We install and service welding lines in steel fabricators' shops, and we build the machines in our own workshop.
We need a rail-travelling gantry that submerged-arc welds the web-to-flange fillets of built-up H-beams.

1. Volume and cost: 30 machines a year, at a build cost of no more than EUR 45,000 each. This includes track and beam supports, but not the welding sources.
2. Work: two beams at once, in two rows. Beams are 4 to 14 m long, 200 to 1,000 mm high and up to 10 t each. Flanges are 200 to 700 mm wide, never wider than the beam is high. Both rows must take the full range.
3. Welding: one 4 mm wire per head, 1,000 A per head without a pause, at 0.3 to 1.2 m/min. Return at 2.5 m/min or faster.
4. The heads must follow joints that wander by 30 mm either way, sideways and in height.
5. Unmelted flux must go back into use while welding goes on. Each head needs at least 50 kg of flux and a 100 kg wire reel on the machine.
6. Site: steel strips for welding to are cast into the floor under two rail lines, 4,000 mm apart and 18 m long, and under both beam rows. The bay is 5.4 m wide, with 4.5 m of headroom.
7. Site cranes lift 2 t. The gantry itself must go together on site with bolts.
8. Supply: 380 V three-phase, 10 kW for the machine without the welding sources.
9. One operator runs both heads from the floor, with at least 900 mm of walkway between the two rows of supports. One button stops everything.
10. Wherever a fitter has to climb, the way up and the standing place must carry 120 kg, and the hand rail must take a 500 N sideways push.
11. Drives, rollers and switches must be stock items that our fitters can change with hand tools.

The designer's answer:

**What the beams ask of the supports**

1. **Load cases.** A 14 m beam of 10 t rests on at least 14 stands, 7.0 kN each; I design for 8 kN. I estimate the gantry at 2.6 t. Two reels, 110 kg of flux and a fitter bring it to 3.0 t, so I allow 10 kN on the worst wheel. A loaded arm weighs about 230 kg: arm and vessels 100, flux 55, head 75.

2. **Beams lie at 45 degrees.** With a flange flat on the floor, a 1,000 A pool sags onto that flange. At 45 degrees web and flange form a trough that holds pool and flux. Each stand is a V of 100 x 50 x 6 channel. Its long slope has a 1,117 mm face, enough for a 1,000 mm beam. It carries 8 x 0.707 = 5.7 kN; at mid-length that gives 5.7 x 1.017 / 4 = 1.45 kN m, or 44 MPa.

3. **The smallest beam sets the head's width.** On an H200 x 200 x 8 x 12 the upper flange's edge stands 57 mm sideways from the seam. The head's frame is therefore 100 wide, 50 each side.

**A portal over two rows**

4. **Four legs and a deck.** A two-legged portal is lighter, but its flux blowers would stand on the floor and trail hoses over 14 m. Four legs carry a deck for blowers and reels. The blowers also balance the heads: a 75 kg head hangs 325 mm ahead of the front wheels, while a 110 kg blower stands 1,095 mm behind them.

5. **Crossbeam.** A 200 x 300 x 10 tube spans 4 m. Two loaded carriages of 3.4 kN, each 1.5 m from its support, bend it by about 0.3 mm. The legs are 150 x 150 x 8 tube.

6. **Only one rail guides.** Flanged wheels on both rails would bind wherever the gauge varies. The wheels are plain, 200 in diameter and 90 wide on a 68 mm rail head. Cam followers grip the right rail with 0.5 mm of play each side.

7. **Travel.** Rolling takes about 2% of 30 kN, or 0.6 kN. Each of two worm gearmotors (0.75 kW, 290:1) is rated 500 N m, which is 5 kN at the tread. A wheel slips at about 7.5 x 0.15 = 1.1 kN, so running cannot overload the gearbox. The wheel turns at 29 degrees/s, which gives 3.0 m/min. One inverter feeds both motors. The 55 mm axle sees 5 kN x 72 mm in the wheel's middle, or 22 MPa before its keyway.

**Bringing the torch to the joint**

8. **V tracks, not profiled linear rails.** Linear rails would need long ground seats and would sit in flux dust. The cost aim decides for steel angle with a milled V, and V rollers on eccentric studs that take up wear.

9. **Traverse and lift.** Both use a module 3 rack and a 20-tooth pinion of 30 mm pitch radius.
   - Traverse: 0.18 kW, 150:1, rated 1.8 kN. Rolling 350 kg takes under 0.1 kN before hose drag.
   - Lift: the arm needs 2.3 kN and the gearbox is rated 5 kN. The 0.55 kW motor could push far harder at 14.7 mm/s, so a limiter slips at 225 N m, or 7.5 kN. The tooth force is then 7.5 / cos 20 = 8.0 kN, 70 mm from the pinion shaft's 25 mm seat: 365 MPa in bending, hence 42CrMo4, which yields at 650 MPa when quenched and tempered. Fatigue at the seat's 1 mm fillet has still to be worked out. A brake holds the load.

10. **The head floats on the joint.** Sensors with powered slides would add four controlled axes. Instead a wheel runs in the joint, with 80 mm of free height and 40 mm each way sideways. A 450 N gas spring carries most of the 740 N head and leaves 290 N on the joint. Two trailing wheels carry the head off the beam's end.

11. **Tilt close to the arc.** Feeder, torch and flux spout tilt together by 15 degrees, so the wire stays straight. The pivot is 90 mm above the arc: 90 x sin 15 = 23 mm of shift, which the 25 mm trim cancels.

**Flux that goes round**

12. **A cyclone on each arm.** A nozzle behind the arc feeds a 305 mm cyclone. It holds 42 L up to the outlet pipe's mouth, or 55 kg at 1.3 kg/L. Suction shuts a flap in the top of the hopper; when the blower's timer pauses, the flap hangs open and flux drops through. Air slots keep the hopper at room pressure.

**Current, cables and people**

13. **Welding current.** Two 185 mm2 leads a head give 2.7 A/mm2. Current returns through the slopes' bare faces and a 100 x 12 bar along each row. Phenolic blocks and insulating bushes keep it out of the frame. The sources stand on the floor.

14. **Signals and hoses.** Drag chains of 150 mm bend radius serve the arms. Supply comes down a mast to a cabinet on the right end carriage.

15. **Access.** A 45 degree stair to the 2.3 m deck would reach 2.3 m out of the side. A ladder leaning 7 degrees keeps the width down. The rail stands at the usual 1,100 mm above the deck, with a knee rail halfway, since a fitter could slip under a single rail. On the right the knee rail ends at the front post, clear of the drag chain. The railing posts are 30 x 30 x 3 tube in S355: 500 N x 1,079 mm gives 231 MPa. At the right rail's free end, 210 mm past its post, the push puts 500 x 715 / 505 = 708 N on that post if the corner gives no help: 327 MPa, under S355's 355.

**Making 30 a year**

- Frames, stands and legs: sawn stock sections and laser-cut plate in S235, welded. No tooling to pay off.
- Track seats, V strips and housing bores: milled after welding, because welding pulls them out of line.
- Wheels, axles, rollers: turned C45, with wheel treads and roller grooves hardened and ground. Pinions: hobbed 42CrMo4.
- Cyclones: rolled shells with spun cones and lids. Boxes and hoppers: folded sheet.
- Torch parts: sawn copper and phenolic laminate.
- Bought: gearmotors, racks, bearings, V rollers, cam followers, feeders, blowers, chains, switchgear.

**Assembly and service**

1. Weld the rail bases to the floor strips and clip the rails down.
2. Set the end carriages on the rails, propped upright until the platform is bolted on; bolt on legs and side ties.
3. Roll the cross carriages onto the platform from the left, since the mast closes the right end. Lift the platform onto the legs.
4. Bolt on ladder, braces, cabinet and controls.
5. Fit arms, floats, heads, cyclones and hoppers, then chains, blowers, hoses and cables.
6. Weld the stands in line with the rails.

Gearmotors, arm rollers and switches unbolt in place, with the arm propped where it hangs on them. The carriages' V rollers hook over their tracks, so a carriage must first run off the beam's left end. Two threads in each housing jack it off its wheel bearing.

**Check against the brief**

1. Cost: not costed; parts, bought units and hours have to be added up against EUR 45,000 before release. Stock sections, laser-cut plate, V tracks and floating heads serve it.
2. Work: both rows met, but on square beams of about 610 to 660 mm the arm must stand up to 20 mm inboard of the seam, to keep the head's slide plate off the upper flange. The control boxes stop the left head 565 mm from the centre, so the Vs stand 805 mm out: a 700 flange, 16 thick on a 10 mm web, then has its seam at 805 - 339 x 0.707 = 565. With the Vs 30 mm further in, only 10 of the 40 mm inward float would be left. On square beams the left head can stand 30 mm inboard at 615, where the plate would touch, and 14 mm at 660, where it clears the flange by 12 anyway. The stands' feet cover 535 to 635 and 1,495 to 1,595 mm from the centre; the floor strips must be measured there. Length and height met: 15.7 m of travel, 1,117 mm of slope. Beam weight met only if the stands share it evenly: 44 MPa in the slope at 8 kN a stand, 67 MPa if a 10 t beam is only 8 m long, against S235's 235. A stiff beam on two high stands would put 49 kN on each, or 270 MPa; how level the stands must be welded has to be worked out.
3. Return met, 3.0 m/min. Steady travel at 0.3 m/min, a tenth of motor speed, and continuous 1,000 A: to be tested.
4. Following: met on most beams, with 40 mm of stroke each way. **Missed** on square beams from about 610 mm, where the slide plate stands less than 30 mm from the upper flange. The plate must sit above that flange, on a longer head frame, whose sway I have yet to calculate.
5. Capacity met: 55 kg of flux; the reel spindle sees 13 MPa under 1,000 N. Pickup during welding, and refilling in the timer's pauses, aren't shown yet and need a trial. Flow to be tested: as the head floats up, the flux hose flattens to an estimated 30 degrees, against wall friction of 25 to 28.
6. Site: the machine fits, 4.8 m wide with the supply loop and about 3.95 m high with the arms up. Room to climb is **missed** if the bay has walls: centred in it, the ladder's foot stands only 0.25 m from the edge, so that side must be open. On the other side the cabinet door, half open, reaches 2,692 of the 2,700 mm from the middle, so the bay must be measured there. The ladder must move to the rear, its first rung one pitch up; I have still to find the place where it clears drive and beams.
7. Heaviest lift: platform with carriages, 925 + 2 x 85 = about 1.1 t, to be weighed. Bolted erection met.
8. Power: 6.0 + 1.5 + 0.4 + 0.1 = 8.0 kW of rated output while welding; input to be measured.
9. Walkway met, 1,070 mm between supports. Flanges of 700 overhang it and leave 620 between the beams. One desk runs both heads, but its top buttons are high, at 1.92 m: it must hang lower, by an amount still to be checked against arms and beams. The stop button opens the main contactor; to be tested.
10. Ladder strength met: the rung sees 154 of S235's 235 MPa under 1,200 N. The post takes the push, with 327 MPa at worst. Its foot on the 4 mm deck plate, and that plate under a fitter midway between its beams, are to be tested. Guarding falls short: the railing leaves the front edge and the left side from the ladder forward open, and has no toe board to keep tools from falling on the operator. The first rung is 590 mm up. The railing must close the left side, with a gate at the ladder, and gain toe boards. A front rail has to be worked in behind the sweep of arms and chains, and clear of the wire conduits and blower hoses that swing across there.
11. Stock items and hand tools: met for gearmotors, cam followers and switches. **Missed** for the eight arm rollers, which we turn ourselves round stock bearings, and for the V rollers, which are stock but need the carriage off the beam or the head off its slide plate. Pinions, seam wheels and rail wheels, which we also make, miss it too. Rail wheels are pressed onto their axles inside the end carriage, and must get a fit that hand tools release. Wheel bearings need a puller. Stock V rollers must replace the arm rollers, and all V rollers need bolted mounts that come off in place; their strength has to be worked out. Racks are a stock section that only needs sawing and drilling; may pinions, seam wheels and rail wheels stay our own spares?

The right head's welding leads hang in a free loop that catches the stands and high beams. I have still to find them a route clear of both over the whole traverse and lift; a single tie may not give it.

I have still to put these changes into the model that follows, and won't release it without the ladder, the missing guard rails and toe boards, slide plate, V rollers, rail wheel fit, lower desk and a clear route for the leads.

design.py (build123d, millimetres) builds the pieces and their assembly, and ends with product, the parts list, where each made piece names the folder of its shop programs. Its other words: bodies: what moves as one, the first standing still; joins: how the copies of a body hold; joints: a tree, each at 0 in the pose drawn; stops: copies that meet at the end of a range; loops: pins that close a linkage; couples: gears, screws, belts and cables; springs: their two ends; cables: drawn only; order: each copy with the way it comes from, and how far; show: about six seconds of the product at work; stands: false if it is held, hung or bolted down; mounted: what a wall, door or bench holds; carries: the load of its use; yearly: how many are made in a year; spec: the ratings, loads, sizes and flows of such a product; drives: what moves each axis; tools: tool points with their payload. Part 1 of 6:

FILE: design.py
"""Rail-travelling gantry for submerged-arc welding of H-beams, with two tracking heads.

x runs across the rails, y along them, z up; y = 0 is the front face of the crossbeam.
Sizes of paired units are those of the right-hand one, with x measured outboard.
"""
import math

from build123d import *


# ---------------------------------------------------------------- Sizes
# Tube sections are (width, height, wall); their corners have twice the wall as radius.

# Track
GAUGE = 4000
SECTIONS = 3  # 18 m of track
BASE, BASE_LEN, BASE_START = (250, 150, 8), 6000, -1220
RAIL_LEN, RAIL_START = 5950, -1095
RAIL_H, RAIL_HEAD, RAIL_FOOT, RAIL_WEB = 134, 68, 114, 13  # 38 kg/m rail to GB 2585
RAIL_TOP = BASE[1] + RAIL_H
CLIP_X, CLIP_Y, CLIP_T = 85, (620, 3000, 5380), 17
CLIP_PAD = (40, 60, 14)  # takes the clip's bolt and the rail's side thrust
RAIL_STOP, RAIL_STOP_X, RAIL_STOP_Y = (36, 60, 165), 76, (-1020, 16680)
STOP_FLAG = (6, 140, 25)  # trips the travel switch 65 before the stop
CAP_T = 6

# Stands
STANDS, STAND_PITCH, STAND_Y = 15, 1000, 160
CHANNEL = (100, 50, 6)
STAND_IN, STAND_OUT, VEE_X, VEE_Z = 535, 1595, 805, 295  # so far out that the left head reaches the seam of a 700 flange
UPRIGHT_T = 8
SLOPE_DROP = CHANNEL[0] * math.sqrt(2)
LONG_SLOPE = (STAND_OUT - VEE_X) * math.sqrt(2) - CHANNEL[0]
SHORT_SLOPE = (VEE_X - STAND_IN - UPRIGHT_T) * math.sqrt(2) - CHANNEL[0]
TALL_POST = VEE_Z + STAND_OUT - CHANNEL[0] / 2 - VEE_X - SLOPE_DROP
STAND_TIE = STAND_OUT - CHANNEL[0] - STAND_IN
STAND_FOOT = VEE_Z - CHANNEL[0]
UPRIGHT = VEE_X - STAND_IN - UPRIGHT_T
RETURN_BAR, RETURN_LEN = (12, 100), 4700  # carries the welding current back from every stand of a row
RETURN_LUGS = [(400, z) for z in (28, 72)]

# End carriages
TRUCK_W, TRUCK_T, TRUCK_Y, TRUCK_Z = 180, 12, (-340, 1400), (295, 625)
BELLY_Y, BELLY_Z, WEB_T = (-90, 1000), 450, 10
WHEEL_D, WHEEL_W, WHEEL_Y = 200, 90, (-215, 1200)
AXLE_Z = RAIL_TOP + WHEEL_D / 2
AXLE_D, AXLE_SEAT, AXLE_KEY = 55, 58, (16, 10, 70)
HUB_HALF, AXLE_COLLAR = 52, 60
WHEEL_BEARING, END_FLOAT = (50, 90, 28), 0.3  # sealed spherical roller bearing BS2-2210-2RS, and its room to each housing's shoulder
RACEWAY_R = 40
HOUSING_D, HOUSING_SPIGOT, HOUSING_T, HOUSING_PCD = 160, 116, 12, 138
SEAL, SEAL_TRACK = (50, 68, 8), 49.9  # the bearing slips over the seal's track
DRIVE_X, DRIVE_KEY = 125, (10, 8, 90)
TORQUE_EYE, TORQUE_T, BOSS_D, WASHER_T = (-175, 100), 10, 50, 5
GUIDE_Z, GUIDE_REACH, GUIDE_T = (290, 450), 110, 12
GUIDE_BOLTS = [(x, z) for x in (-58, 58) for z in (345, 430)]
GUIDE_ROLLER_D, GUIDE_ROLLER_Y = 52, 65
GUIDE_ROLLER_W, GUIDE_COLLAR, GUIDE_STUD, GUIDE_THREAD = 24, 0.8, 40.5, 21  # cam follower KR52
GUIDE_SPACER = (42, 20.5, 10)
GUIDE_ROLLER_X = (RAIL_HEAD + GUIDE_ROLLER_D) / 2 + 0.5

# Legs
LEG, LEG_Y = (150, 150, 8), (128, 1095)
PAD_W, PAD_L, PAD_T, FLANGE_T = 180, 250, 20, 14
LEG_BOLTS = [(x, y) for x in (-55, 55) for y in (-101, 101)]
BEAM_Z = 2150
LEG_Z = TRUCK_Z[1] + PAD_T + FLANGE_T
LEG_LEN = BEAM_Z - PAD_T - FLANGE_T - LEG_Z
TIE, TIE_Z, TIE_PLATE, TIE_BOLT_X = (70, 70, 4), 1615, (136, 100, 8), 52
BAY = LEG_Y[1] - LEG_Y[0] - LEG[1]
TIE_LEN = BAY - 2 * TIE_PLATE[2]
BRACE, BRACE_RUN, SCREW_PAD_T = (60, 60, 3), 360, 10
PAD_AND_PLATE = SCREW_PAD_T + TIE_PLATE[2]  # braces and ladder are screwed by end plates to tapped pads
BRACE_LEN = (BRACE_RUN - 2 * PAD_AND_PLATE) * math.sqrt(2)

# Platform
BEAM, BEAM_LEN, BEAM_CAP_T = (200, 300, 10), 4180, 10
BEAM_TOP = BEAM_Z + BEAM[1]
DECK_BEAM, JOIST_X, DECK_T = (150, 150, 6), 735, 4
DECK_BEAM_LEN = LEG_Y[1] - DECK_BEAM[0] / 2 - BEAM[0]
DECK_W, DECK_L = GAUGE / 2 + DECK_BEAM[0] / 2, DECK_BEAM_LEN + DECK_BEAM[0]
DECK_Z = BEAM_Z + DECK_BEAM[1] + DECK_T
DECK_HOLE, CABLE_WAY = (1800, 330), (70, 60)  # the hole and bore of a large grommet
TRACK, TRACK_VEE, TRACK_SCREW_Y = (60, 40, 12), 4, 40
SEAT_BAR, SEAT_T = (70, 15), 10  # welded to the crossbeam, then milled to a bed and a shoulder for the track
TRACK_RISE = SEAT_T + TRACK[1]
UPPER_TRACK, LOWER_TRACK, TRACK_SCREWS = 2090, 1900, 6
MODULE, PINION_TEETH, BACKLASH = 3, 20, 0.2
PINION_R, TOOTH = MODULE * PINION_TEETH / 2, MODULE * math.pi
RACK, RACK_Z, TRAVERSE_TEETH, LIFT_TEETH = 30, 2346, 200, 100
RACK_SCREW_X, TEETH_PER_SCREW = 11.5, 20
NAME_PLATE, NAME_Z = (655, 150, 1.5), 2232
NAME_SCREWS = [(x, z) for x in (-315, 315) for z in (-55, 55)]
STOP_BLOCK, STOP_BLOCK_Y = (60, 80, 20), 64
MAST, MAST_Y, MAST_Z = (80, 80, 4), 50, (2160, 3380)
RAILING, RAILING_TOP, KNEE_RAIL_Z, RAILING_X, RAILING_Y = (30, 30, 3), 3404, 2860, 2055, 1140
REAR_POSTS_X, SIDE_POSTS_Y, SIDE_RAIL_END = (570, RAILING_X), {-1: (895,), 1: (815, 310)}, 100  # the left post stands behind the ladder's exit
POST_FOOT = (40, 60, 6)
POST_LEN = RAILING_TOP - RAILING[1] - DECK_Z - POST_FOOT[2]
LADDER_D, LADDER_WALL, LADDER_R, LADDER_LEAN = 27, 3.5, 60, 7
LADDER_Y, LADDER_Z, LADDER_FOOT, LADDER_HOOK = (430, 860), (500, 3070), 350, 110
LADDER_PLATE, LADDER_SCREW = (84, 44), 29
RUNG_D, RUNG_Z, RUNG_PITCH, RUNGS = 20, 590, 330, 6
RUNG_LEN = LADDER_Y[1] - LADDER_Y[0] - LADDER_D
REEL_X, REEL_Y, REEL_H, SPINDLE_D, SPINDLE_LEN, REEL_POST_T = (130, 450), 560, 345, 40, 370, 20
REEL_GUARD_D, REEL_GUARD_R, REEL_GUARD_REACH, REEL_GUARD_H = 12, 20, 55, 480
REEL_GUARD_Z = DECK_Z + REEL_H - SPINDLE_D / 2 - REEL_GUARD_D
CONDUIT_D, CONDUIT_X, CONDUIT_Z, CONDUIT_LUG = 12, (sum(REEL_X) + REEL_POST_T) / 2, REEL_GUARD_Z + REEL_GUARD_H, (40, 44, 6)
CONDUIT_GLAND = (20, 15, 25, 25)  # M20 x 1.5: thread and its length, body and its length
CONDUIT_MOUTH = 30  # stands out behind its lug, and keeps the live wire off the steel
REEL_GUARD_LINE = [(0, 0), (REEL_GUARD_REACH, 0), (REEL_GUARD_REACH, REEL_GUARD_H), (REEL_X[0] + CONDUIT_LUG[0] / 2 - CONDUIT_X, REEL_GUARD_H)]
VACUUM_AT, VACUUM_FEET = (840, 880), [(x, y) for x in (-215, 215) for y in (-120, 120)]
LAMP_Y, LAMP_BOLT = 580, 30

# Cross carriages; x is measured from the arm's centre
ARM_X, ARM_DROP = {-1: 1020, 1: 1085}, {-1: 0, 1: 45}
TRAVERSE, LIFT = {-1: (565, 1500), 1: (500, 1500)}, (-640, 60)  # the left arm stops short of the controls
PLATE_W, PLATE_Z, PLATE_T, PLATE_BACK = 500, (1970, 2720), 20, -35
PLATE_FRONT = PLATE_BACK - PLATE_T
VEE_ROLLER_D, VEE_ROLLER_W, VEE_ROLLER_ROOT, VEE_ROLLER_REACH, STUD_D = 70, 26, 26, 41, 20
VEE_RISE = TRACK[2] / 2 - TRACK_VEE + VEE_ROLLER_ROOT + 0.05  # from a V edge to the axis of its roller
CARRIAGE_ROLLERS = [(x, z) for x in (-205, 205) for z in (BEAM_Z - TRACK_RISE - VEE_RISE, BEAM_TOP + TRACK_RISE + VEE_RISE)]
ARM_ROLLER_X, ARM_ROLLER_Z, ARM_ROLLER_D, ARM_ROLLER_W = 145, (1995, 2595), 128, 40
ARM_BEARING, ECCENTRIC = (25, 52, 20.6), 1  # double-row bearing 3205
CIRCLIP = (55, 2, 2.15)  # DIN 472 52: groove diameter, thickness, groove width
TRAVERSE_PINION = (200, RACK_Z - RACK + MODULE - PINION_R)
LIFT_PINION, PINION_HOLE, PINION_W = (-10, 2627), 70, 28
PINION_GAP = 3  # from a pinion's face to the unmachined tube
GUARD_W, GUARD_DEPTH, GUARD_GAP = 80, 29, 3
PINION_SHAFT_D, PINION_KEY, PINION_KEY_AT = 25, (8, 7, 50), 30
PINION_FILLET = 1  # at the shaft's shoulder, inside the hollow shaft's chamfer
MOTOR_PLATE, MOTOR_PLATE_SCREWS = (96, 250, 10), [(x, z) for x in (-28, 28) for z in (-105, 105)]
BOX_SCREWS = [(x, z) for x in (-30, 30) for z in (-30, 30)]  # NMRV 050 face
LIFT_FLANGE, LIFT_SCREWS = (180, 14), [(-75, 0), (75, 0), (0, -75), (0, 75)]  # NMRV 063 output flange
STOP_BOLT, STOP_D, STOP_NUT = (-78, 2519), 24, 12
SWITCH, SWITCH_SCREW, SWITCH_LEAD, SENSING_GAP = (40, 26, 12), 12, 40, 1.5

# Worm gearmotors: worm centre distance, half length, width, bore, neck, motor flange's distance and diameter, motor's diameter and length
TRAVERSE_BOX = dict(a=50, half=60, width=92, bore=PINION_SHAFT_D, neck=0, bell=97, flange=140, motor=124, length=215)
LIFT_BOX = dict(a=63, half=72, width=112, bore=PINION_SHAFT_D, neck=32, bell=100, flange=160, motor=150, length=240)
TRAVEL_BOX = dict(a=90, half=103, width=140, bore=35, neck=0, bell=190, flange=200, motor=160, length=255)

# Arms; heights are those of the left arm
ARM, ARM_Z = (120, 120, 8), (1850, 3620)
ARM_BACK = PLATE_FRONT - 5 - RACK
ARM_FRONT = ARM_BACK - ARM[1]
STRIP, STRIP_VEE, STRIP_Y, STRIP_Z = (30, 20), 7, -120, (1860, 3360)
LIFT_RACK_TEETH_BELOW = 19
LIFT_RACK_Z = LIFT_PINION[1] - LIFT_RACK_TEETH_BELOW * TOOTH
LIFT_RACK_BACK = LIFT_PINION[0] + PINION_R - MODULE + RACK
LIFT_STOP = (PLATE_FRONT - SWITCH[2] - SENSING_GAP - STRIP_Y - STRIP[1] / 2, 40, 18)  # passes over the lift's switches
CHEEK_Y, CHEEK_END, CHEEK_T = -175, -152, 8
SHIM = (36, 36, 1)  # each fork is 2 wider than the arm; shims of 0.5 to 1.5 take up what tube and paint leave
CHEEK_X = ARM[0] / 2 + SHIM[2]
FLOAT_BOLT_Z, HOPPER_BOLT_Z, CYCLONE_BOLT_Z = (1900, 2010), (2415, 2465), (3290, 3460)
OUTRIGGER, OUTRIGGER_LEN = (60, 60, 6), 420
PIN_JOURNAL = PLATE_FRONT - 1 - STRIP_Y + ARM_BEARING[2] / 2

# Flux vessels
CYCLONE_Y, CYCLONE_D, CYCLONE_Z, SHEET_T = -410, 305, (3170, 3760), 2
CONE_H, CONE_TIP_R, CONE_RIM = 360, 36, 15
SPIGOT_D, SPIGOT_WALL, INLET_Z = 45, 2, 3710
INLET_OFFSET = 105  # the inlet runs in behind the axis, so the stream whirls along the wall
OUTLET_D, OUTLET_LEN = 51, 40
SCREEN_D, SCREEN_RIM, BAIL, BAIL_D, BAIL_R = 290, 30, (264, 430), 6, 40
LID_H, LID_SKIRT = 48, 20
GASKET_T, GASKET_SHUT = 6, 4  # free and under the latches
VORTEX_Z, ELBOW_LEN = (3600, 3848), 130
INLET_END = INLET_OFFSET + ELBOW_LEN
LATCH_ANGLES, LATCH_Z, LATCH_SCREWS = (90, 210, 330), -91, (-7, 7)
LATCH_PAD = (22, 30, 5)  # keeps the latch's screws out of the suction
SIGHT, SIGHT_Z, SEAM_ANGLE = (20, 220), 3440, 165
HOPPER_W, HOPPER_Z, HOPPER_BACK, HOPPER_DEPTH = 200, (2265, 2630), -340, (145, 220)
HOPPER_BACK_T = 4
FILLER_D, FILLER_Y = 80, -165  # hand hole for filling and cleaning
AIR_SLOT, AIR_SLOTS, AIR_SLOT_PITCH, AIR_SLOTS_X = (80, 4), (4, 2), (10, 90), 70  # a field on each side of the hopper's top, finer than the slag screen
GATE_WALL, GATE_RISE, GATE_LEN, GATE_MITRE, FLAP = 4, 35, 105, 60, (58, 100, 2)
FLAP_HINGE = (40, 18, 1.5, 5)  # length, width and thickness of a leaf, and the knuckle's diameter
HOSE_LAP = 25
DISCHARGE_Z = (HOPPER_Z[1] + GATE_RISE - HOSE_LAP, CYCLONE_Z[0] - CONE_H - OUTLET_LEN + HOSE_LAP)
WINDOW, WINDOW_FRAME, WINDOW_AT, PANE_T = (30, 170), (65, 205), 150, 3
WINDOW_SCREWS = [(x, y) for x in (-25, 25) for y in (-94, 94)]
FLUX_D, FLUX_WALL, STUB_LEN = 22, 2, 50
FLUX_HOSE_D = 28
FLUX_BOW, FLUX_KNEE, FLUX_BEND_R = (-55, -650, 1935), 42, 90  # slack for the torch's tilt and trim, at slopes of 45 degrees that the flux runs down
FLUX_KG = 55
WELD_FIT = 0.1  # a pipe in the hole that it is welded into

# Tracking heads
FLOAT, SIDE_FLOAT, TRIM, TILT = 80, 40, 25, 15
MOUNT, MOUNT_Z = (148, 230, 12), 1830
SLEEVE_D, SLEEVE_FLAT, SLEEVE_X, SLEEVE_Z, SLEEVE_SCREW_Z = 64, 30, 47, (1800, 2010), (1875, 1935)
ROD_D, BUSH = 30, (40, 50)  # sealed linear ball bushing KH3050
ROD_WASHER_D, LOW_HEAD, LOW_HEAD_SEAT = 2 * (MOUNT[2] + SLEEVE_FLAT - SWITCH[2] - SENSING_GAP), (13, 5), (15, 5.5)  # DIN 7984 M8
FLOAT_SWITCH = (41, 2095)  # sees a rod's washer from 60 of the float's 80, and stops the lift going down
ROD_Y = ARM_FRONT - MOUNT[2] - SLEEVE_FLAT
LUG_Z, LUG = 2040, (28, 48, 10)
SLIDE, SLIDE_Z, SLIDE_BACK = (405, 158, 12), 1649, -296
YOKE, YOKE_TOP = (150, 70, 40), SLEEVE_Z[0] - FLOAT
TROLLEY, TROLLEY_ROLLER_X = (240, 274, 20), 85
TROLLEY_BACK = SLIDE_BACK - SLIDE[2] / 2 - VEE_ROLLER_REACH
TROLLEY_ROLLERS = [(x, z) for x in (-TROLLEY_ROLLER_X, TROLLEY_ROLLER_X) for z in (-SLIDE[1] / 2 - VEE_RISE, SLIDE[1] / 2 + VEE_RISE)]
END_ANGLE, END_ANGLE_LEN, END_SCREWS = (40, 50, 6), 70, [(25, -22), (25, 22)]
END_ANGLE_X = TROLLEY[0] / 2 + SIDE_FLOAT
TONGUE, SPRING_Y = (31, 40, 15), -326
SPRING_D, SPRING_WIRE, SPRING_COILS, SPRING_FREE = 20, 2, 30, 205
SPRING_LEN = END_ANGLE_X - TONGUE[2] / 2
FRAME_W, FRAME_T, FRAME_Z, FRAME_FRONT = 100, 10, (1045, 1628), -690  # passes the upper flange of a 200 x 200 beam
FRAME_BACK, FRAME_POST, FRAME_CAP_T = TROLLEY_BACK - TROLLEY[2], (FRAME_W, 40, 4), 8
FRAME_POST_Y, FRAME_POST_Z = FRAME_BACK - FRAME_POST[1] / 2, FRAME_Z[0] + FRAME_CAP_T
FRAME_HOLE_D, FRAME_HOLES_Z = 50, (1150, 1350, 1470)
FRAME_TIE, FRAME_LAP, SWING_GAP = (40, 20), FRAME_BACK - 4, 4
SHELF_W, SHELF_T = 170, 12
SEAM_WHEEL_D, SEAM_WHEEL_W, SEAM_TREAD, SEAM_AXLE_Z = 90, 21.5, 12, 995
FORK, FORK_GAP, WHEEL_BUSH = (36, FRAME_Z[0] - SEAM_AXLE_Z, 8), 24, (16, 10, 22, 1)  # the bush's seat, length, flange and flange's thickness
# The two trailing wheels straddle the flux, just off web and flange; they carry and centre the head once the leading one has left the beam
WHEEL_BLOCK, WHEEL_BLOCK_AXLE, TRAILING_LIFT = (35, 40, 100), 16, 0.5
TRAILING_X = (WHEEL_BLOCK[0] + FORK_GAP) / 2
TRAILING_Z = SEAM_AXLE_Z + TRAILING_X + TRAILING_LIFT
SHOULDERS, SHOULDER_THREAD = {"Fork screw": FORK_GAP + 2 * FORK[2], "Stub screw": 25, "Pivot screw": 16}, 16  # ISO 7379, 12 with M10
WIRE_Y, WIRE_D, FEED_Z, FEED_ROLL_D = -540, 4, 1470, 50
FEEDER_SCREWS, INSULATOR = [(x, y) for x in (30, 64) for y in (-40, 40)], (12, 82, 120, 10)
TRIM_PINS_Z, TRIM_SCREW_Z, TRIM_BUSH = (1200, 1280), 1240, (16, 20)
TRIM_BLOCK, TRIM_BLOCK_Z, TRIM_CHEEK = (50, 40, 110), 1185, (76, 130, 10)
TRIM_Y = FRAME_BACK - FRAME_POST[1] - SWING_GAP - TRIM_BLOCK[1] / 2
TRIM_SPAN = FRAME_W + 2 * TRIM_CHEEK[2]
# Feeder, torch and flux spout tilt as one about a pivot so near the arc that the trim brings the wire back to the root
PIVOT_Z, PIVOT_BOSS, PIVOT_HOLE, SWIVEL_T, SLOT_R, SLOT_W = 1034, 16, 12.1, 12, 140, 13
SWIVEL_SCREWS = [(x, TRIM_SCREW_Z + z) for x in (-13, 13) for z in (-20, 20)]
SWIVEL_BACK = TRIM_Y - TRIM_BLOCK[1] / 2
CARRIER_FRONT = SWIVEL_BACK - 2 * SWIVEL_T
CLAMP, TORCH_HOLDER_Z, TORCH_HOLDER_LEN, TORCH_HOLDER_SCREWS = 40, 1228, 100, (-10, 10)
CLAMP_Z, CLAMP_BACK, CLAMP_LEN, LEADS_Y = TORCH_HOLDER_Z + CLAMP, WIRE_Y + 20, 120, (-577, -619)
LUG_PALM, LUG_LEN, LEAD_D = (37, 6.5), 82, 26  # DIN 46235 lug and rubber welding cable of 185 mm2
TORCH_D, TORCH_BORE, TORCH_Z, TIP_LEN, TIP_THREAD, STICK_OUT = 24, 10, (1010, 1295), 35, 13, 31
TORCH_SLEEVE = (28, 190)
ARC_Z = TORCH_Z[0] - TIP_LEN - STICK_OUT
DROP_AT, DROP_TOP, DROP_KNEES, DROP_R, SPOUT_Z = (-50, -500), 1680, (1200, 1095), 50, 985
NOZZLE_Y, NOZZLE_Z, NOZZLE_MOUTH, NOZZLE_BORE, NOZZLE_HOLDER_Z, HOLDER_T = -725, (972, 1175), 35, 31, 1090, 15

# Controls
CONTROL_X, CONTROL_FRONT, CONTROL_DEPTH = -85, -235, 167  # the left arm and head stay a finger's 25 off boxes and dials
CONTROL_BACK = CONTROL_FRONT + SHEET_T + CONTROL_DEPTH
RETURN, BEND_R, CLINCH_HOLE = 20, 2, 5.4
PANEL, PANEL_Z = (320, CONTROL_DEPTH, 224), 1731  # width, depth, height
CONTROLLER, CONTROLLER_Z, CONTROLLER_X = (360, CONTROL_DEPTH, 231), 1492, 184
BOX_FIXINGS = [(x, z) for x in (-115, 115) for z in (-70, 70)]
BUTTON_HOLE, TOGGLE_HOLE, POT_HOLE, METER = 22.5, 6.2, 10.5, (76, 36)
PANEL_BUTTONS = {
    "Green": [(x, 80) for x in range(-120, 121, 48)] + [(24, -78)],
    "Yellow": [(x, 31) for x in (-72, -24, 72, 120)] + [(-120, -78), (72, -78)],
    "Red": [(-120, 31), (24, 31)],
    "Stop": [(120, -78)]}
PANEL_TOGGLES, PANEL_POTS, PANEL_METERS = [(x, -27) for x in (-120, 24, 53, 82, 120)], [(-48, -78)], [(-55, -27)]
CONTROLLER_BUTTONS = {"Green": [(88, -55)], "Red": [(132, -55)]}
CONTROLLER_TOGGLES = [(-130, 10), (130, 10), (-130, -55), (-65, -55), (0, -55)]
CONTROLLER_POTS, CONTROLLER_METERS = [(x, 12) for x in (-88, 0, 88)], [(x, 78) for x in (-90, 0, 90)]
PLUGS_X, PLUGS_Y = (-118, 25, 88), 85
BOARD, BOARD_HOLES, STANDOFF = (160, 100, 1.6), [(x, y) for x in (-74, 0, 74) for y in (-44, 44)], 8
BOARD_HEADER, HEADER_WAYS, TERMINAL_PITCH = (-14, 33), 16, 5.08
BOARD_TERMINALS = {"supply": (0, -60), "travel": (0, -38), "motor": (1, -15), "encoder": (1, 15), "source": (2, 45)}  # the plug of each, and its x
TERMINALS_Y = -40
PENDANT_AT = (PANEL[0] / 2 + 32, CONTROL_FRONT + 45)
HANGER, HANGER_Y, HANGER_Z, HANGER_FLANGE = (200, 100, 5), 128, 1780, (270, 124, 10)
HANGER_BOLTS = [(x, y) for x in (-118, 118) for y in (-38, 38)]
BOOM, BOOM_Z, BACK_PLATE_T = (100, 100, 4), 1843, 6
BOOM_LEN, BOOM_HOLE, GROMMET_D = HANGER_Y - HANGER[1] / 2 - CONTROL_BACK - BACK_PLATE_T, 88, 20
PANEL_CABLE_D, PANEL_CABLES_X, PANEL_WAY = 13, (-15, 15), 60
CABINET, CABINET_AT = (560, 258, 811), (1870, 560)  # back at x, middle at y; the door is on the outboard side
SILL_GAP = 0.5  # for the weld at each end of a sill
CABINET_BOLTS = [(x, y) for x in (-220, 220) for y in (75, 185)]
GLAND_HOLE, SUPPLY_GLAND, GLANDS = 32.5, (240, 190), [(x, 60) for x in range(-25, 226, 50)]
CHASSIS, CHASSIS_T = (500, 25, 740), 4
# Switchgear on the chassis: width, height, depth and places
SWITCHGEAR = {
    "Breaker": (75, 130, 70, [(-190, 635)]),
    "Terminal strip": (300, 60, 70, [(90, 660)]),
    "Reversing starter": (90, 140, 100, [(x, 455) for x in (-180, -60, 60, 180)]),
    "Main contactor": (75, 110, 115, [(-190, 270)]),
    "Fuse block": (72, 80, 65, [(-95, 270)]),
    "Blower starter": (50, 140, 100, [(-10, 270), (55, 270)]),
    "Inverter": (125, 190, 150, [(170, 230)]),
    "Transformer": (130, 120, 110, [(-160, 95)]),
    "Feed supply": (150, 120, 125, [(5, 95)])}
VENT, VENT_DEPTH, VENTS = 125, 140, {"Filter fan": (90, 60), "Outlet filter": (715, 20)}  # in the rear wall: height and reach of each
MAIN_SWITCH, MAIN_SWITCH_Z = (60, 70, 60), 480  # in the rear wall, under the supply's gland
DOOR, DOOR_SEAL_W = (CABINET[0] - 12, CABINET[2] + 2 * SHEET_T, 3), 14
DOOR_HINGE, DOOR_HINGES_Z, HINGE_SCREWS = (60, 40, 2.5, 10), (150, 660), [(28, z) for z in (-18, 18)]
DOOR_AXIS = ((CABINET[0] + DOOR_HINGE[2]) / 2, CABINET[1] + GASKET_SHUT + DOOR[2] + DOOR_HINGE[2] / 2)
DOOR_LOCKS, DOOR_SWING = [(-230, z) for z in (-250, 250)], 180
# Terminal strips and boxes: width, height, depth; a row of glands is (its wall, their places, bore)
LONG_STRIP, SHORT_STRIP, PANEL_STRIP_Z = (170, 24, 30), (100, 24, 30), -88
DESK_TRUNKS_X = (-95, -65)
TERMINAL_BOXES = {
    "Deck": ((240, 160, 110), LONG_STRIP, [((0, -1), (-90, -60, 0, 60), 15), ((0, 1), (-60, 0, 60), 15)] + [((s, 0), (0,), 21) for s in (-1, 1)]),
    "Carriage": ((150, 80, 55), SHORT_STRIP, [((0, 1), range(-44, 45, 22), 15)]),
    "Desk": ((240, 90, 55), LONG_STRIP, [((0, 1), (*DESK_TRUNKS_X, *PANEL_CABLES_X, 70), 19), ((0, -1), range(-55, 56, 22), 11)])}
DECK_BOX_AT, CARRIAGE_BOX_AT, DESK_BOX_Z = (1300, 450), (165, 2680), 1610
EAR, BOX_WALL, ENTRY_Z, ENTRY_LEN = 8, 3, 20, 12
CHASSIS_EARTH, DOOR_EARTH, FRAME_EARTH = (-105, 570), (170, 600), (0, 185)
EARTH_STUD, EARTH_FLANGE = 14, (12, 2)

# Drag chains: links that lie on the crossbeam, form the bend, rise, and form the crest
CHAIN_LINKS, CHAIN_AT_REST = {-1: (21, 6, 13, 4), 1: (20, 6, 13, 3)}, 14
CHAIN_Y, CHAIN_W, CHAIN_H, CHAIN_PITCH, CHAIN_R = 152, 76, 68, 70, 150
CHAIN_SCREWS, CHAIN_BEND, CHAIN_BACK_BEND = [(15, y) for y in (-14, 14)], round(2 * math.degrees(math.asin(CHAIN_PITCH / 2 / CHAIN_R))), 10
HOSE_D, CUFF_D, CUFF_LEN = 56, 59, 55

COARSE = {3: 0.5, 4: 0.7, 5: 0.8, 6: 1, 8: 1.25, 10: 1.5, 12: 1.75, 16: 2, 20: 2.5, 24: 3}
PRESS, PLAY, SPIGOT_PLAY = 0.02, 0.04, 0.16
EDGE_BREAK = 0.3  # on the cut edges of large plates that a hand meets
TRIM_PIN_D, PIN_HOLE, PIN_GUIDE = 12, 11.97, 12.03  # ISO 2338 pins, tight in the cheeks and free in the block's bushes
UP, DOWN, OUT, IN, BACK, FRONT = (0, 0, 1), (0, 0, -1), (1, 0, 0), (-1, 0, 0), (0, 1, 0), (0, -1, 0)
ON_END, CUT = (Align.CENTER, Align.CENTER, Align.MIN), Mode.SUBTRACT


# ---------------------------------------------------------------- Features
def block(x0, x1, y0, y1, z0, z1, mode=Mode.ADD):
    with Locations(((x0 + x1) / 2, (y0 + y1) / 2, (z0 + z1) / 2)):
        Box(abs(x1 - x0), abs(y1 - y0), abs(z1 - z0), mode=mode)


def rounds(points, way, d, length, mode=Mode.ADD):
    with Locations(*[Plane(p, z_dir=way) for p in points]):
        Cylinder(d / 2, length, align=ON_END, mode=mode)


def drill(points, way, d, depth):
    rounds(points, way, d, depth, CUT)


def countersink(points, way, d, depth):
    """Clearance hole and 90 degree seat for an ISO 10642 screw of size d."""
    drill(points, way, d + 1, depth)
    with Locations(*[Plane(p, z_dir=way) for p in points]):
        Cone(1.125 * d, d / 2, 0.625 * d, align=ON_END, mode=CUT)


def blind_thread(point, way, d, depth):
    """Tapped hole with its deeper core hole and drill point."""
    core, deep = (d - COARSE[d]) / 2, depth + 3 * COARSE[d]
    point_depth = core / math.tan(math.radians(59))
    section = outline([(0, 0), (d / 2, 0), (d / 2, depth), (core, depth), (core, deep), (0, deep + point_depth)], Plane.XZ)
    revolve(Plane(point, z_dir=way) * section, Axis(point, way), mode=CUT)


def keyseat(key, shaft_d, z):
    """Seat for a DIN 6885 A key on the +X side of a shaft along Z."""
    with BuildSketch(Plane.YZ.offset(shaft_d / 2 - key_depth(key))) as seat:
        with Locations((0, z)):
            SlotOverall(key[2], key[0], rotation=90)
    extrude(seat.sketch, key[1], mode=CUT)


def key_depth(key):
    return {7: 4, 8: 5, 10: 6}[key[1]]


def keyway_top(key, shaft_d):
    """From the axis to the floor of the keyway in a hub."""
    return shaft_d / 2 - key_depth(key) + key[1] + 0.3


def outline(points, plane=Plane.XY, holes=(), radius=0):
    """A polygon with round holes (x, y, diameter) and rounded corners."""
    if sum(a[0] * b[1] - b[0] * a[1] for a, b in zip(points, [*points[1:], points[0]])) < 0:
        points = points[::-1]
    with BuildSketch(plane) as sketch:
        Polygon(*points, align=None)
        if radius:
            fillet(sketch.vertices(), radius)
        for x, y, d in holes:
            with Locations((x, y)):
                Circle(d / 2, mode=CUT)
    return sketch.sketch


def oblong(x0, x1, y0, y1, holes=(), radius=0, plane=Plane.XY):
    return outline([(x0, y0), (x1, y0), (x1, y1), (x0, y1)], plane, holes, radius)


def centred(w, h, holes=(), radius=0, plane=Plane.XY):
    return oblong(-w / 2, w / 2, -h / 2, h / 2, holes, radius, plane)


def sized(points, d):
    return [(x, y, d) for x, y in points]


def ring(d, bore=0, plane=Plane.XY):
    with BuildSketch(plane) as sketch:
        Circle(d / 2)
        if bore:
            Circle(bore / 2, mode=CUT)
    return sketch.sketch


def hexagon(flats, plane=Plane.XY):
    with BuildSketch(plane) as sketch:
        RegularPolygon(flats / 2, 6, major_radius=False)
    return sketch.sketch


def tube_section(section, plane=Plane.XY):
    w, h, wall = section
    with BuildSketch(plane) as sketch:
        RectangleRounded(w, h, 2 * wall)
        RectangleRounded(w - 2 * wall, h - 2 * wall, wall, mode=CUT)
    return sketch.sketch


def angle_section(section):
    w, h, wall = section
    return outline([(0, 0), (w, 0), (w, wall), (wall, wall), (wall, h), (0, h)])


def turn(profile, mode=Mode.ADD):
    """Revolves (radius, z) points about Z."""
    revolve(outline(profile, Plane.XZ), Axis.Z, mode=mode)


def mitre(z, angle, keep):
    """Saw cut through the axis at z, which rises by the angle toward +X."""
    split(bisect_by=Plane((0, 0, z), z_dir=(-math.sin(math.radians(angle)), 0, math.cos(math.radians(angle)))), keep=keep)


def bolt_circle(pcd):
    return [(x * pcd / math.sqrt(8), y * pcd / math.sqrt(8)) for x in (-1, 1) for y in (-1, 1)]


def ears(strip, x=0, y=0):
    """The two fixing holes of a terminal strip."""
    return [(x + s * (strip[0] / 2 + EAR), y) for s in (-1, 1)]


def spread(length, count):
    return [length * (k + 0.5) / count for k in range(count)]


def make_tube(section, length):
    with BuildPart() as part:
        extrude(tube_section(section), length)
    return part.part


def make_plate(w, h, t, holes=(), radius=0):
    with BuildPart() as part:
        extrude(centred(w, h, holes, radius), t)
    return part.part


def make_round(d, bore, length):
    with BuildPart() as part:
        extrude(ring(d, bore), length)
    return part.part


# ---------------------------------------------------------------- Track and stands
def make_rail_base():
    return make_tube(BASE, BASE_LEN)


def make_base_cap():
    return make_plate(BASE[0], BASE[1], CAP_T, radius=2 * BASE[2])


def make_rail_stop():
    return make_plate(*RAIL_STOP)


def make_stop_flag():
    return make_plate(*STOP_FLAG)


def make_rail():
    foot, web, head = RAIL_FOOT / 2, RAIL_WEB / 2, RAIL_HEAD / 2
    half = [(foot, 0), (foot, 9), (foot - 45, 24), (web, 32), (web, 90), (14, 98), (head, 105), (head, RAIL_H)]
    with BuildPart() as part:
        extrude(outline(half + [(-x, y) for x, y in half[::-1]]), RAIL_LEN)
        fillet(part.edges().filter_by(Axis.Z).group_by(Axis.Y)[-1], 10)
    return part.part


def make_clip_pad():
    return make_plate(*CLIP_PAD, [(0, 0, 12)])


def make_rail_clip():
    """z = 0 lies on its pad; the rib fills the gap between pad and rail, and the toe has the slope of the rail's foot."""
    half, edge, base = CLIP_PAD[0] / 2, RAIL_FOOT / 2 - CLIP_X, -CLIP_PAD[2]
    section = [(-half, base + 1), (-half, 0), (half, 0), (half, CLIP_T), (edge, CLIP_T), (edge - 18, 10), (edge - 18, base + 15), (edge, base + 9), (edge, base + 1)]
    with BuildPart() as part:
        extrude(outline(section, Plane.XZ), 25, both=True)
        drill([(0, 0, 0)], UP, 13.5, CLIP_T)
    return part.part


def make_channel(length, start=0, end=0):
    w, h, wall = CHANNEL
    section = [(-w / 2, 0), (w / 2, 0), (w / 2, h), (w / 2 - wall, h), (w / 2 - wall, wall), (wall - w / 2, wall), (wall - w / 2, h), (-w / 2, h)]
    with BuildPart() as part:
        extrude(outline(section, Plane.XY.offset(-w)), length + 2 * w)
        mitre(0, start, Keep.TOP)
        mitre(length, end, Keep.BOTTOM)
    return part.part


def make_left_post():
    return make_channel(TALL_POST, end=45)


def make_right_post():
    return make_channel(TALL_POST, end=-45)


def make_long_slope():
    return make_channel(LONG_SLOPE, -45, 45)


def make_short_slope():
    return make_channel(SHORT_SLOPE, -45, 45)


def make_stand_tie():
    return make_channel(STAND_TIE)


def make_stand_foot():
    return make_channel(STAND_FOOT)


def make_stand_upright():
    return make_plate(UPRIGHT_T, CHANNEL[1], UPRIGHT)


def make_return_bar():
    with BuildPart() as part:
        extrude(oblong(0, RETURN_BAR[0], 0, RETURN_BAR[1]), RETURN_LEN)
        drill([(0, z, y) for y, z in RETURN_LUGS], OUT, 12, RETURN_BAR[0])
    return part.part


# ---------------------------------------------------------------- End carriages
TRUCK_IN_Y, TRUCK_IN_W, TRUCK_IN_TOP = (TRUCK_Y[0] + TRUCK_T, TRUCK_Y[1] - TRUCK_T), TRUCK_W - 2 * TRUCK_T, TRUCK_Z[1] - TRUCK_T
BEARING_END = AXLE_SEAT + WHEEL_BEARING[2]


def make_truck_side():
    (y0, y1), (b0, b1), low = TRUCK_IN_Y, BELLY_Y, TRUCK_Z[0]
    corners = [(y0, low), (b0, low), (b0, BELLY_Z), (b1, BELLY_Z), (b1, low), (y1, low), (y1, TRUCK_IN_TOP), (y0, TRUCK_IN_TOP)]
    with BuildPart() as part:
        extrude(outline(corners), TRUCK_T)
        drill([(y, AXLE_Z, 0) for y in WHEEL_Y], UP, HOUSING_SPIGOT, TRUCK_T)
        drill([(y + u, AXLE_Z + v, 0) for y in WHEEL_Y for u, v in bolt_circle(HOUSING_PCD)], UP, 10, TRUCK_T)
    return part.part


def make_truck_top():
    with BuildPart() as part:
        extrude(oblong(-TRUCK_W / 2, TRUCK_W / 2, *TRUCK_IN_Y), TRUCK_T)
        for u, v, d in sized(CABINET_BOLTS, 8) + [(*FRAME_EARTH, 6)]:
            drill([(CABINET_AT[0] - GAUGE / 2 + v, CABINET_AT[1] + u, 0)], UP, d, TRUCK_T)
    return part.part


def make_truck_belly():
    return make_plate(TRUCK_IN_W, BELLY_Y[1] - BELLY_Y[0], WEB_T, [(0, 0, 20)])


def make_truck_diaphragm():
    return make_plate(TRUCK_IN_W, TRUCK_IN_TOP - TRUCK_Z[0], WEB_T)


def make_truck_end(holes=()):
    with BuildPart() as part:
        extrude(oblong(-TRUCK_W / 2, TRUCK_W / 2, *TRUCK_Z, holes), TRUCK_T)
    return part.part


def make_guide_end():
    return make_truck_end(sized(GUIDE_BOLTS, 10))


def make_leg_pad():
    return make_plate(PAD_W, PAD_L, PAD_T, sized(LEG_BOLTS, 16), 5)


def make_torque_boss():
    return make_round(BOSS_D, 16, DRIVE_X - TORQUE_T - TRUCK_W / 2)


def wheel_profile():
    bore, hub, half, rim, face = AXLE_D / 2, 38, HUB_HALF, WHEEL_D / 2, WHEEL_W / 2
    side = [(bore, half - 1), (bore + 1, half), (hub, half), (hub + half - face, face), (rim - 2, face), (rim, face - 2)]
    return side + [(r, -z) for r, z in side[::-1]]


def make_wheel():
    with BuildPart() as part:
        turn(wheel_profile())
        block(0, keyway_top(AXLE_KEY, AXLE_D), -AXLE_KEY[0] / 2, AXLE_KEY[0] / 2, -HUB_HALF, HUB_HALF, CUT)
    return part.part


def axle_profile(driven):
    """It is pressed into the wheel up to its collar, while a sleeve through the far housing's bore backs the hub."""
    body, seat, collar, track = (AXLE_D + PRESS) / 2, (WHEEL_BEARING[0] + PRESS) / 2, AXLE_COLLAR / 2, SEAL_TRACK / 2
    near = [(0, -BEARING_END), (seat - 1, -BEARING_END), (seat, 1 - BEARING_END), (seat, -AXLE_SEAT), (collar, -AXLE_SEAT), (collar, -HUB_HALF),
            (body, -HUB_HALF), (body, AXLE_SEAT - 1), (body - 0.5, AXLE_SEAT), (seat, AXLE_SEAT)]
    if not driven:
        return near + [(r, -z) for r, z in near[2::-1]]
    stub, end = (TRAVEL_BOX["bore"] - PLAY) / 2, DRIVE_X + TRAVEL_BOX["width"]
    return near + [(seat, BEARING_END), (track, BEARING_END), (track, DRIVE_X - 1), (track - 1, DRIVE_X),
                   (stub, DRIVE_X), (stub, end - 1.5), (stub - 1, end - 0.5), (0, end - 0.5)]


def make_idler_axle():
    with BuildPart() as part:
        turn(axle_profile(False))
        keyseat(AXLE_KEY, AXLE_D, 0)
    return part.part


def make_drive_axle():
    with BuildPart() as part:
        turn(axle_profile(True))
        keyseat(AXLE_KEY, AXLE_D, 0)
        keyseat(DRIVE_KEY, TRAVEL_BOX["bore"], DRIVE_X + TRAVEL_BOX["width"] / 2)
        blind_thread((0, 0, DRIVE_X + TRAVEL_BOX["width"] - 0.5), DOWN, 10, 22)
    return part.part


def housing_profile(driven):
    """z = 0 is the face that lies on the side plate. It slides over its bearing, which is on the axle by then."""
    spigot, seat = (HOUSING_SPIGOT - SPIGOT_PLAY) / 2, WHEEL_BEARING[1] / 2
    mouth, shoulder = AXLE_SEAT - TRUCK_W / 2 - 1, BEARING_END - TRUCK_W / 2 + END_FLOAT
    flange, boss = HOUSING_D / 2, HOUSING_T + 6
    outside = [(52, boss), (55, HOUSING_T), (flange - 1.5, HOUSING_T), (flange, HOUSING_T - 1.5), (flange, 0), (spigot, 0), (spigot, mouth + 1), (spigot - 1, mouth)]
    inside = [(seat + 1, mouth), (seat, mouth + 1), (seat, shoulder), (seat - 4, shoulder), (seat - 4, shoulder + 4)]
    if driven:
        return outside + inside + [(SEAL[1] / 2, shoulder + 4), (SEAL[1] / 2, shoulder + 4 + SEAL[2]), (SEAL[0] / 2 + 1, shoulder + 4 + SEAL[2]), (SEAL[0] / 2 + 1, boss)]
    return outside + inside + [(0, shoulder + 4), (0, boss)]


def make_closed_housing(driven=False):
    with BuildPart() as part:
        turn(housing_profile(driven))
        drill([(x, y, 0) for x, y in bolt_circle(HOUSING_PCD)], UP, 11, HOUSING_T)
        drill([(s * HOUSING_PCD / 2, 0, 0) for s in (-1, 1)], UP, 10, HOUSING_T)  # two of its bolts jack it off by these threads
    return part.part


def make_drive_housing():
    return make_closed_housing(True)


def make_guide_plate():
    with BuildPart() as part:
        extrude(oblong(-TRUCK_W / 2, TRUCK_W / 2, *GUIDE_Z, sized(GUIDE_BOLTS, 11), 3), GUIDE_T)
    return part.part


GUIDE_SWITCH = (SENSING_GAP + (SWITCH[0] - RAIL_STOP[0]) / 2 - RAIL_STOP_X, GUIDE_REACH - GUIDE_T - 2 - SWITCH[1] / 2)


def make_guide_shelf():
    rollers = [(x, GUIDE_ROLLER_Y - GUIDE_T, STUD_D) for x in (-GUIDE_ROLLER_X, GUIDE_ROLLER_X)]
    switch = [(s * GUIDE_SWITCH[0] + x, GUIDE_SWITCH[1], 4) for s in (-1, 1) for x in (-SWITCH_SCREW, SWITCH_SCREW)]
    with BuildPart() as part:
        extrude(oblong(-TRUCK_W / 2, TRUCK_W / 2, 0, GUIDE_REACH - GUIDE_T, rollers + switch), GUIDE_T)
        fillet(part.edges().filter_by(Axis.Z).group_by(Axis.Y)[-1], 6)
    return part.part


def make_guide_spacer():
    return make_round(*GUIDE_SPACER)


# ---------------------------------------------------------------- Legs and platform
def make_leg():
    with BuildPart() as part:
        extrude(tube_section(LEG), LEG_LEN)
        drill([(x, LEG[1] / 2, TIE_Z - LEG_Z) for x in (-TIE_BOLT_X, TIE_BOLT_X)], FRONT, 8, LEG[2])
    return part.part


def make_leg_flange():
    return make_plate(PAD_W, PAD_L, FLANGE_T, sized(LEG_BOLTS, 18) + [(0, 0, 40)], 5)


def make_side_tie():
    return make_tube(TIE, TIE_LEN)


def make_tie_plate():
    return make_plate(*TIE_PLATE, [(-TIE_BOLT_X, 0, 9), (TIE_BOLT_X, 0, 9), (0, 0, 12)], 5)


def make_knee_brace():
    with BuildPart() as part:
        extrude(tube_section(BRACE, Plane.XY.offset(-BRACE[0])), BRACE_LEN + 2 * BRACE[0])
        mitre(0, -45, Keep.TOP)
        mitre(BRACE_LEN, 45, Keep.BOTTOM)
    return part.part


def make_brace_pad():
    return make_plate(*TIE_PLATE[:2], SCREW_PAD_T, [(s * TIE_BOLT_X, 0, 8) for s in (-1, 1)], 5)


UPPER_SCREWS_X = [s * x for s in (-1, 1) for x in spread(UPPER_TRACK, TRACK_SCREWS)]
LOWER_SCREWS_X = [s * x for s in (-1, 1) for x in spread(LOWER_TRACK, TRACK_SCREWS)]
rack_screws = lambda teeth: spread(teeth * TOOTH, teeth // TEETH_PER_SCREW)
RACK_STARTS_X = [-TRAVERSE_TEETH * TOOTH, 0]
RACK_SCREWS_X = [x + u for x in RACK_STARTS_X for u in rack_screws(TRAVERSE_TEETH)]

def chain_pins(side):
    """The drag chain's pivots as (outboard, z), from its fixed end on the crossbeam to its end on the arm's outrigger."""
    flat, bend, rise, crest = CHAIN_LINKS[side]
    height, steep, shallow = ARM_Z[1] - ARM_DROP[side] - BEAM_TOP, math.pi / 2, math.pi
    while shallow - steep > 1e-9:
        slope = (steep + shallow) / 2
        headings = [0] * flat + spread(slope, bend) + [slope] * rise + [slope + a for a in spread(math.pi - slope, crest)] + [math.pi]
        steep, shallow = (slope, shallow) if CHAIN_PITCH * sum(map(math.sin, headings)) > height else (steep, slope)
    pins = [(ARM_X[side] - CHAIN_SCREWS[0][0] - CHAIN_PITCH * sum(map(math.cos, headings)), BEAM_TOP + CHAIN_H / 2)]
    for a in headings:
        pins.append((pins[-1][0] + CHAIN_PITCH * math.cos(a), pins[-1][1] + CHAIN_PITCH * math.sin(a)))
    return pins


def make_crossbeam():
    """Along X, with its origin in the middle of the lower front edge."""
    w, h, wall = BEAM
    with BuildPart() as part:
        extrude(tube_section(BEAM, Plane((0, w / 2, h / 2), x_dir=BACK, z_dir=OUT)), BEAM_LEN / 2, both=True)
        drill([(x, TRACK_SCREW_Y, h) for x in UPPER_SCREWS_X], DOWN, 10, wall)
        drill([(x, TRACK_SCREW_Y, 0) for x in LOWER_SCREWS_X], UP, 10, wall)
        drill([(x, 0, RACK_Z - RACK_SCREW_X - BEAM_Z) for x in RACK_SCREWS_X], BACK, 8, wall)
        drill([(x, 0, NAME_Z + z - BEAM_Z) for x, z in NAME_SCREWS], BACK, 4, wall)
        drill([(CONTROL_X + x, HANGER_Y + y, 0) for x, y in HANGER_BOLTS], UP, 10, wall)
        drill([(s * (chain_pins(s)[0][0] + x), CHAIN_Y + y, h) for s in (-1, 1) for x, y in CHAIN_SCREWS], DOWN, 6, wall)
    return part.part


def make_beam_cap():
    return make_plate(BEAM[0], BEAM[1], BEAM_CAP_T, [(30, 0, 50)], 4)


def make_deck_beam():
    with BuildPart() as part:
        extrude(tube_section(DECK_BEAM), DECK_BEAM_LEN)
        drill([(x, DECK_BEAM[1] / 2, LAMP_Y - BEAM[0]) for x in (-LAMP_BOLT, LAMP_BOLT)], FRONT, 6, DECK_BEAM[2])
    return part.part


def make_rear_beam():
    return make_tube(DECK_BEAM, 2 * DECK_W)


def make_rear_cap():
    return make_plate(DECK_BEAM[0], DECK_BEAM[1], CAP_T, [(0, 0, 10)], 2 * DECK_BEAM[2])


def make_deck_plate():
    feet = [(VACUUM_AT[0] + x, VACUUM_AT[1] + y, 9) for x, y in VACUUM_FEET]
    with BuildPart() as part:
        extrude(oblong(0, DECK_W, BEAM[0], BEAM[0] + DECK_L, feet + sized(ears(LONG_STRIP, *DECK_BOX_AT), 4) + [(*DECK_HOLE, CABLE_WAY[0])]), DECK_T)
    return part.part


def make_upper_track(length=UPPER_TRACK):
    """A steel angle whose upright leg ends in a 90 degree V."""
    with BuildPart() as part:
        extrude(angle_section(TRACK), length)
        chamfer(part.edges().filter_by(Axis.Z).group_by(Axis.Y)[-1], TRACK_VEE)
        drill([(TRACK_SCREW_Y, 0, z) for z in spread(length, TRACK_SCREWS)], BACK, 11, TRACK[2])
    return part.part


def make_lower_track():
    return make_upper_track(LOWER_TRACK)


def make_upper_seat(length=UPPER_TRACK):
    with BuildPart() as part:
        extrude(oblong(TRACK[0] - SEAT_BAR[0], TRACK[0], 0, SEAT_BAR[1]), length)
        block(0, TRACK[0], SEAT_T, SEAT_BAR[1], 0, length, CUT)
        drill([(TRACK_SCREW_Y, 0, z) for z in spread(length, TRACK_SCREWS)], BACK, 11, SEAT_T)
    return part.part


def make_lower_seat():
    return make_upper_seat(LOWER_TRACK)


def make_traverse_rack(teeth=TRAVERSE_TEETH):
    """Along Z, teeth toward +X; each end lies in the middle of a gap."""
    slope, pitch_line, length = math.tan(math.radians(20)), RACK - MODULE, teeth * TOOTH
    half = lambda x: TOOTH / 4 + (x - pitch_line) * slope
    root, points = pitch_line - 1.25 * MODULE, []
    for k in range(teeth):
        points += [(root, k * TOOTH + half(root)), (RACK, k * TOOTH + half(RACK)), (RACK, (k + 1) * TOOTH - half(RACK)), (root, (k + 1) * TOOTH - half(root))]
    with BuildPart() as part:
        extrude(outline([(0, 0), (root, 0), *points, (root, length), (0, length)], Plane.XZ), -RACK)
        countersink([(RACK_SCREW_X, RACK, z) for z in rack_screws(teeth)], FRONT, 8, RACK)
    return part.part


def make_lift_rack():
    return make_traverse_rack(LIFT_TEETH)


def make_name_plate():
    return make_plate(*NAME_PLATE, sized(NAME_SCREWS, 4.5), 3)


STOP_STEP = STOP_BOLT[1] - STOP_D / 2 - SENSING_GAP - BEAM_TOP
STOP_SWITCH = (-20, STOP_STEP - SWITCH[0] / 2)
STOP_X = {side: (near + STOP_BOLT[0] - STOP_D / 2, far + STOP_BOLT[0] + STOP_D / 2) for side, (near, far) in TRAVERSE.items()}
STOP_SWITCH_X = {side: (near - STOP_SWITCH[0], far + STOP_SWITCH[0]) for side, (near, far) in STOP_X.items()}


def make_stop_block():
    """The stop bolt meets it at x = 0, after passing over the switch on its low step."""
    w, h, t = STOP_BLOCK
    screws = [(STOP_SWITCH[0], STOP_SWITCH[1] + y, 4) for y in (-SWITCH_SCREW, SWITCH_SCREW)]
    with BuildPart() as part:
        extrude(outline([(-40, 0), (w - 40, 0), (w - 40, h), (0, h), (0, STOP_STEP), (-40, STOP_STEP)], holes=screws), t)
    return part.part


def make_mast():
    return make_tube(MAST, MAST_Z[1] - MAST_Z[0])


def make_post_foot():
    return make_plate(*POST_FOOT, [(0, 0, 8)], 3)


def make_railing_post():
    return make_tube(RAILING, POST_LEN)


REAR_RAIL = 2 * RAILING_X + RAILING[0]
SHORT_RAIL, LONG_RAIL = RAILING_Y - SIDE_POSTS_Y[-1][0], RAILING_Y - RAILING[0] / 2 - SIDE_RAIL_END
SHORT_KNEE_RAIL, LONG_KNEE_RAIL = [RAILING_Y - RAILING[0] - SIDE_POSTS_Y[side][-1] for side in (-1, 1)]  # they end at the last post, clear of the chain


def make_rear_rail():
    return make_tube(RAILING, REAR_RAIL)


def make_short_rail():
    return make_tube(RAILING, SHORT_RAIL)


def make_long_rail():
    return make_tube(RAILING, LONG_RAIL)


def make_short_knee_rail():
    return make_tube(RAILING, SHORT_KNEE_RAIL)


def make_long_knee_rail():
    return make_tube(RAILING, LONG_KNEE_RAIL)


def ladder_x(z):
    """How far the stringer's axis stands off the end carriage at height z."""
    return LADDER_FOOT - (z - LADDER_Z[0]) * math.tan(math.radians(LADDER_LEAN))


STRINGER_LINE = [(PAD_AND_PLATE, 0), (LADDER_FOOT, 0)] + [(ladder_x(LADDER_Z[1]) - x, LADDER_Z[1] - LADDER_Z[0]) for x in (0, LADDER_HOOK)]


def make_ladder_stringer():
    with BuildPart() as part:
        with BuildLine():
            FilletPolyline(*STRINGER_LINE, radius=LADDER_R)
        sweep(ring(LADDER_D, LADDER_D - 2 * LADDER_WALL, Plane.YZ.offset(PAD_AND_PLATE)))
    return part.part


def make_ladder_rung():
    return make_round(RUNG_D, 0, RUNG_LEN)


# Where the stays' pads lie, as (x off the end carriage, z): on the side tie, and on the deck beam
LOWER_STAY, UPPER_STAY = ((TIE[0] - TRUCK_W) / 2, TIE_Z), ((DECK_BEAM[0] - TRUCK_W) / 2, BEAM_Z + DECK_BEAM[1] / 2)


def stay_length(start):
    return ladder_x(start[1]) - start[0] - PAD_AND_PLATE - LADDER_D / 2 / math.cos(math.radians(LADDER_LEAN))


def make_lower_stay(start=LOWER_STAY):
    with BuildPart() as part:
        extrude(ring(RUNG_D), stay_length(start) + RUNG_D)
        mitre(stay_length(start), -LADDER_LEAN, Keep.BOTTOM)
    return part.part


def make_upper_stay():
    return make_lower_stay(UPPER_STAY)


def make_ladder_plate():
    return make_plate(*LADDER_PLATE, TIE_PLATE[2], [(s * LADDER_SCREW, 0, 9) for s in (-1, 1)], 5)


def make_ladder_pad():
    return make_plate(*LADDER_PLATE, SCREW_PAD_T, [(s * LADDER_SCREW, 0, 8) for s in (-1, 1)], 5)


def make_reel_post():
    with BuildPart() as part:
        with BuildSketch():
            Polygon((-90, 0), (90, 0), (36, REEL_H), (-36, REEL_H), align=None)
            with Locations((0, REEL_H)):
                Circle(36)
                Circle(SPINDLE_D / 2 + 0.25, mode=CUT)
        extrude(amount=REEL_POST_T)
        drill([(0, REEL_H + 36, REEL_POST_T / 2)], FRONT, 8, 20)
    return part.part


def make_reel_spindle():
    return make_round(SPINDLE_D, 0, SPINDLE_LEN)


def make_reel_guard():
    """Keeps loose turns of wire off the other head's reel, and holds the conduit's mouth over the middle of its own."""
    with BuildPart() as part:
        with BuildLine():
            FilletPolyline(*REEL_GUARD_LINE, radius=REEL_GUARD_R)
        sweep(ring(REEL_GUARD_D, plane=Plane.YZ))
    return part.part


def make_conduit_lug():
    return make_plate(*CONDUIT_LUG, [(0, 0, CONDUIT_GLAND[0] + 0.5)], 5)


# ---------------------------------------------------------------- Cross carriages
ARM_ROLLERS = [(x, z) for x in (-ARM_ROLLER_X, ARM_ROLLER_X) for z in ARM_ROLLER_Z]
LIFT_SWITCHES = [(-(ARM[0] + LIFT_STOP[2]) / 2, STOP_BOLT[1] + z) for z in (-SWITCH_LEAD, SWITCH_LEAD)]


def make_carriage_plate():
    px, pz = TRAVERSE_PINION
    holes = sized(CARRIAGE_ROLLERS, STUD_D) + [(x, z + ECCENTRIC, STUD_D) for x, z in ARM_ROLLERS]
    holes += sized([LIFT_PINION, TRAVERSE_PINION], PINION_HOLE) + [(*STOP_BOLT, STOP_D)]
    holes += [(LIFT_PINION[0] + x, LIFT_PINION[1] + z, 11) for x, z in LIFT_SCREWS]
    holes += [(px + x, pz + z, 8) for x, z in MOTOR_PLATE_SCREWS]
    holes += [(x + u, z, 4) for x, z in LIFT_SWITCHES for u in (-SWITCH_SCREW, SWITCH_SCREW)] + sized(ears(SHORT_STRIP, *CARRIAGE_BOX_AT), 4)
    with BuildPart() as part:
        extrude(oblong(-PLATE_W / 2, PLATE_W / 2, *PLATE_Z, holes, 20), PLATE_T)
    return part.part


GUARD_TOP = PINION_R - MODULE - GUARD_GAP
GUARD_CORNERS = [(-GUARD_W / 2, GUARD_TOP), (-GUARD_W / 2, -GUARD_W / 2), (GUARD_W / 2, -GUARD_W / 2), (GUARD_W / 2, GUARD_TOP)]
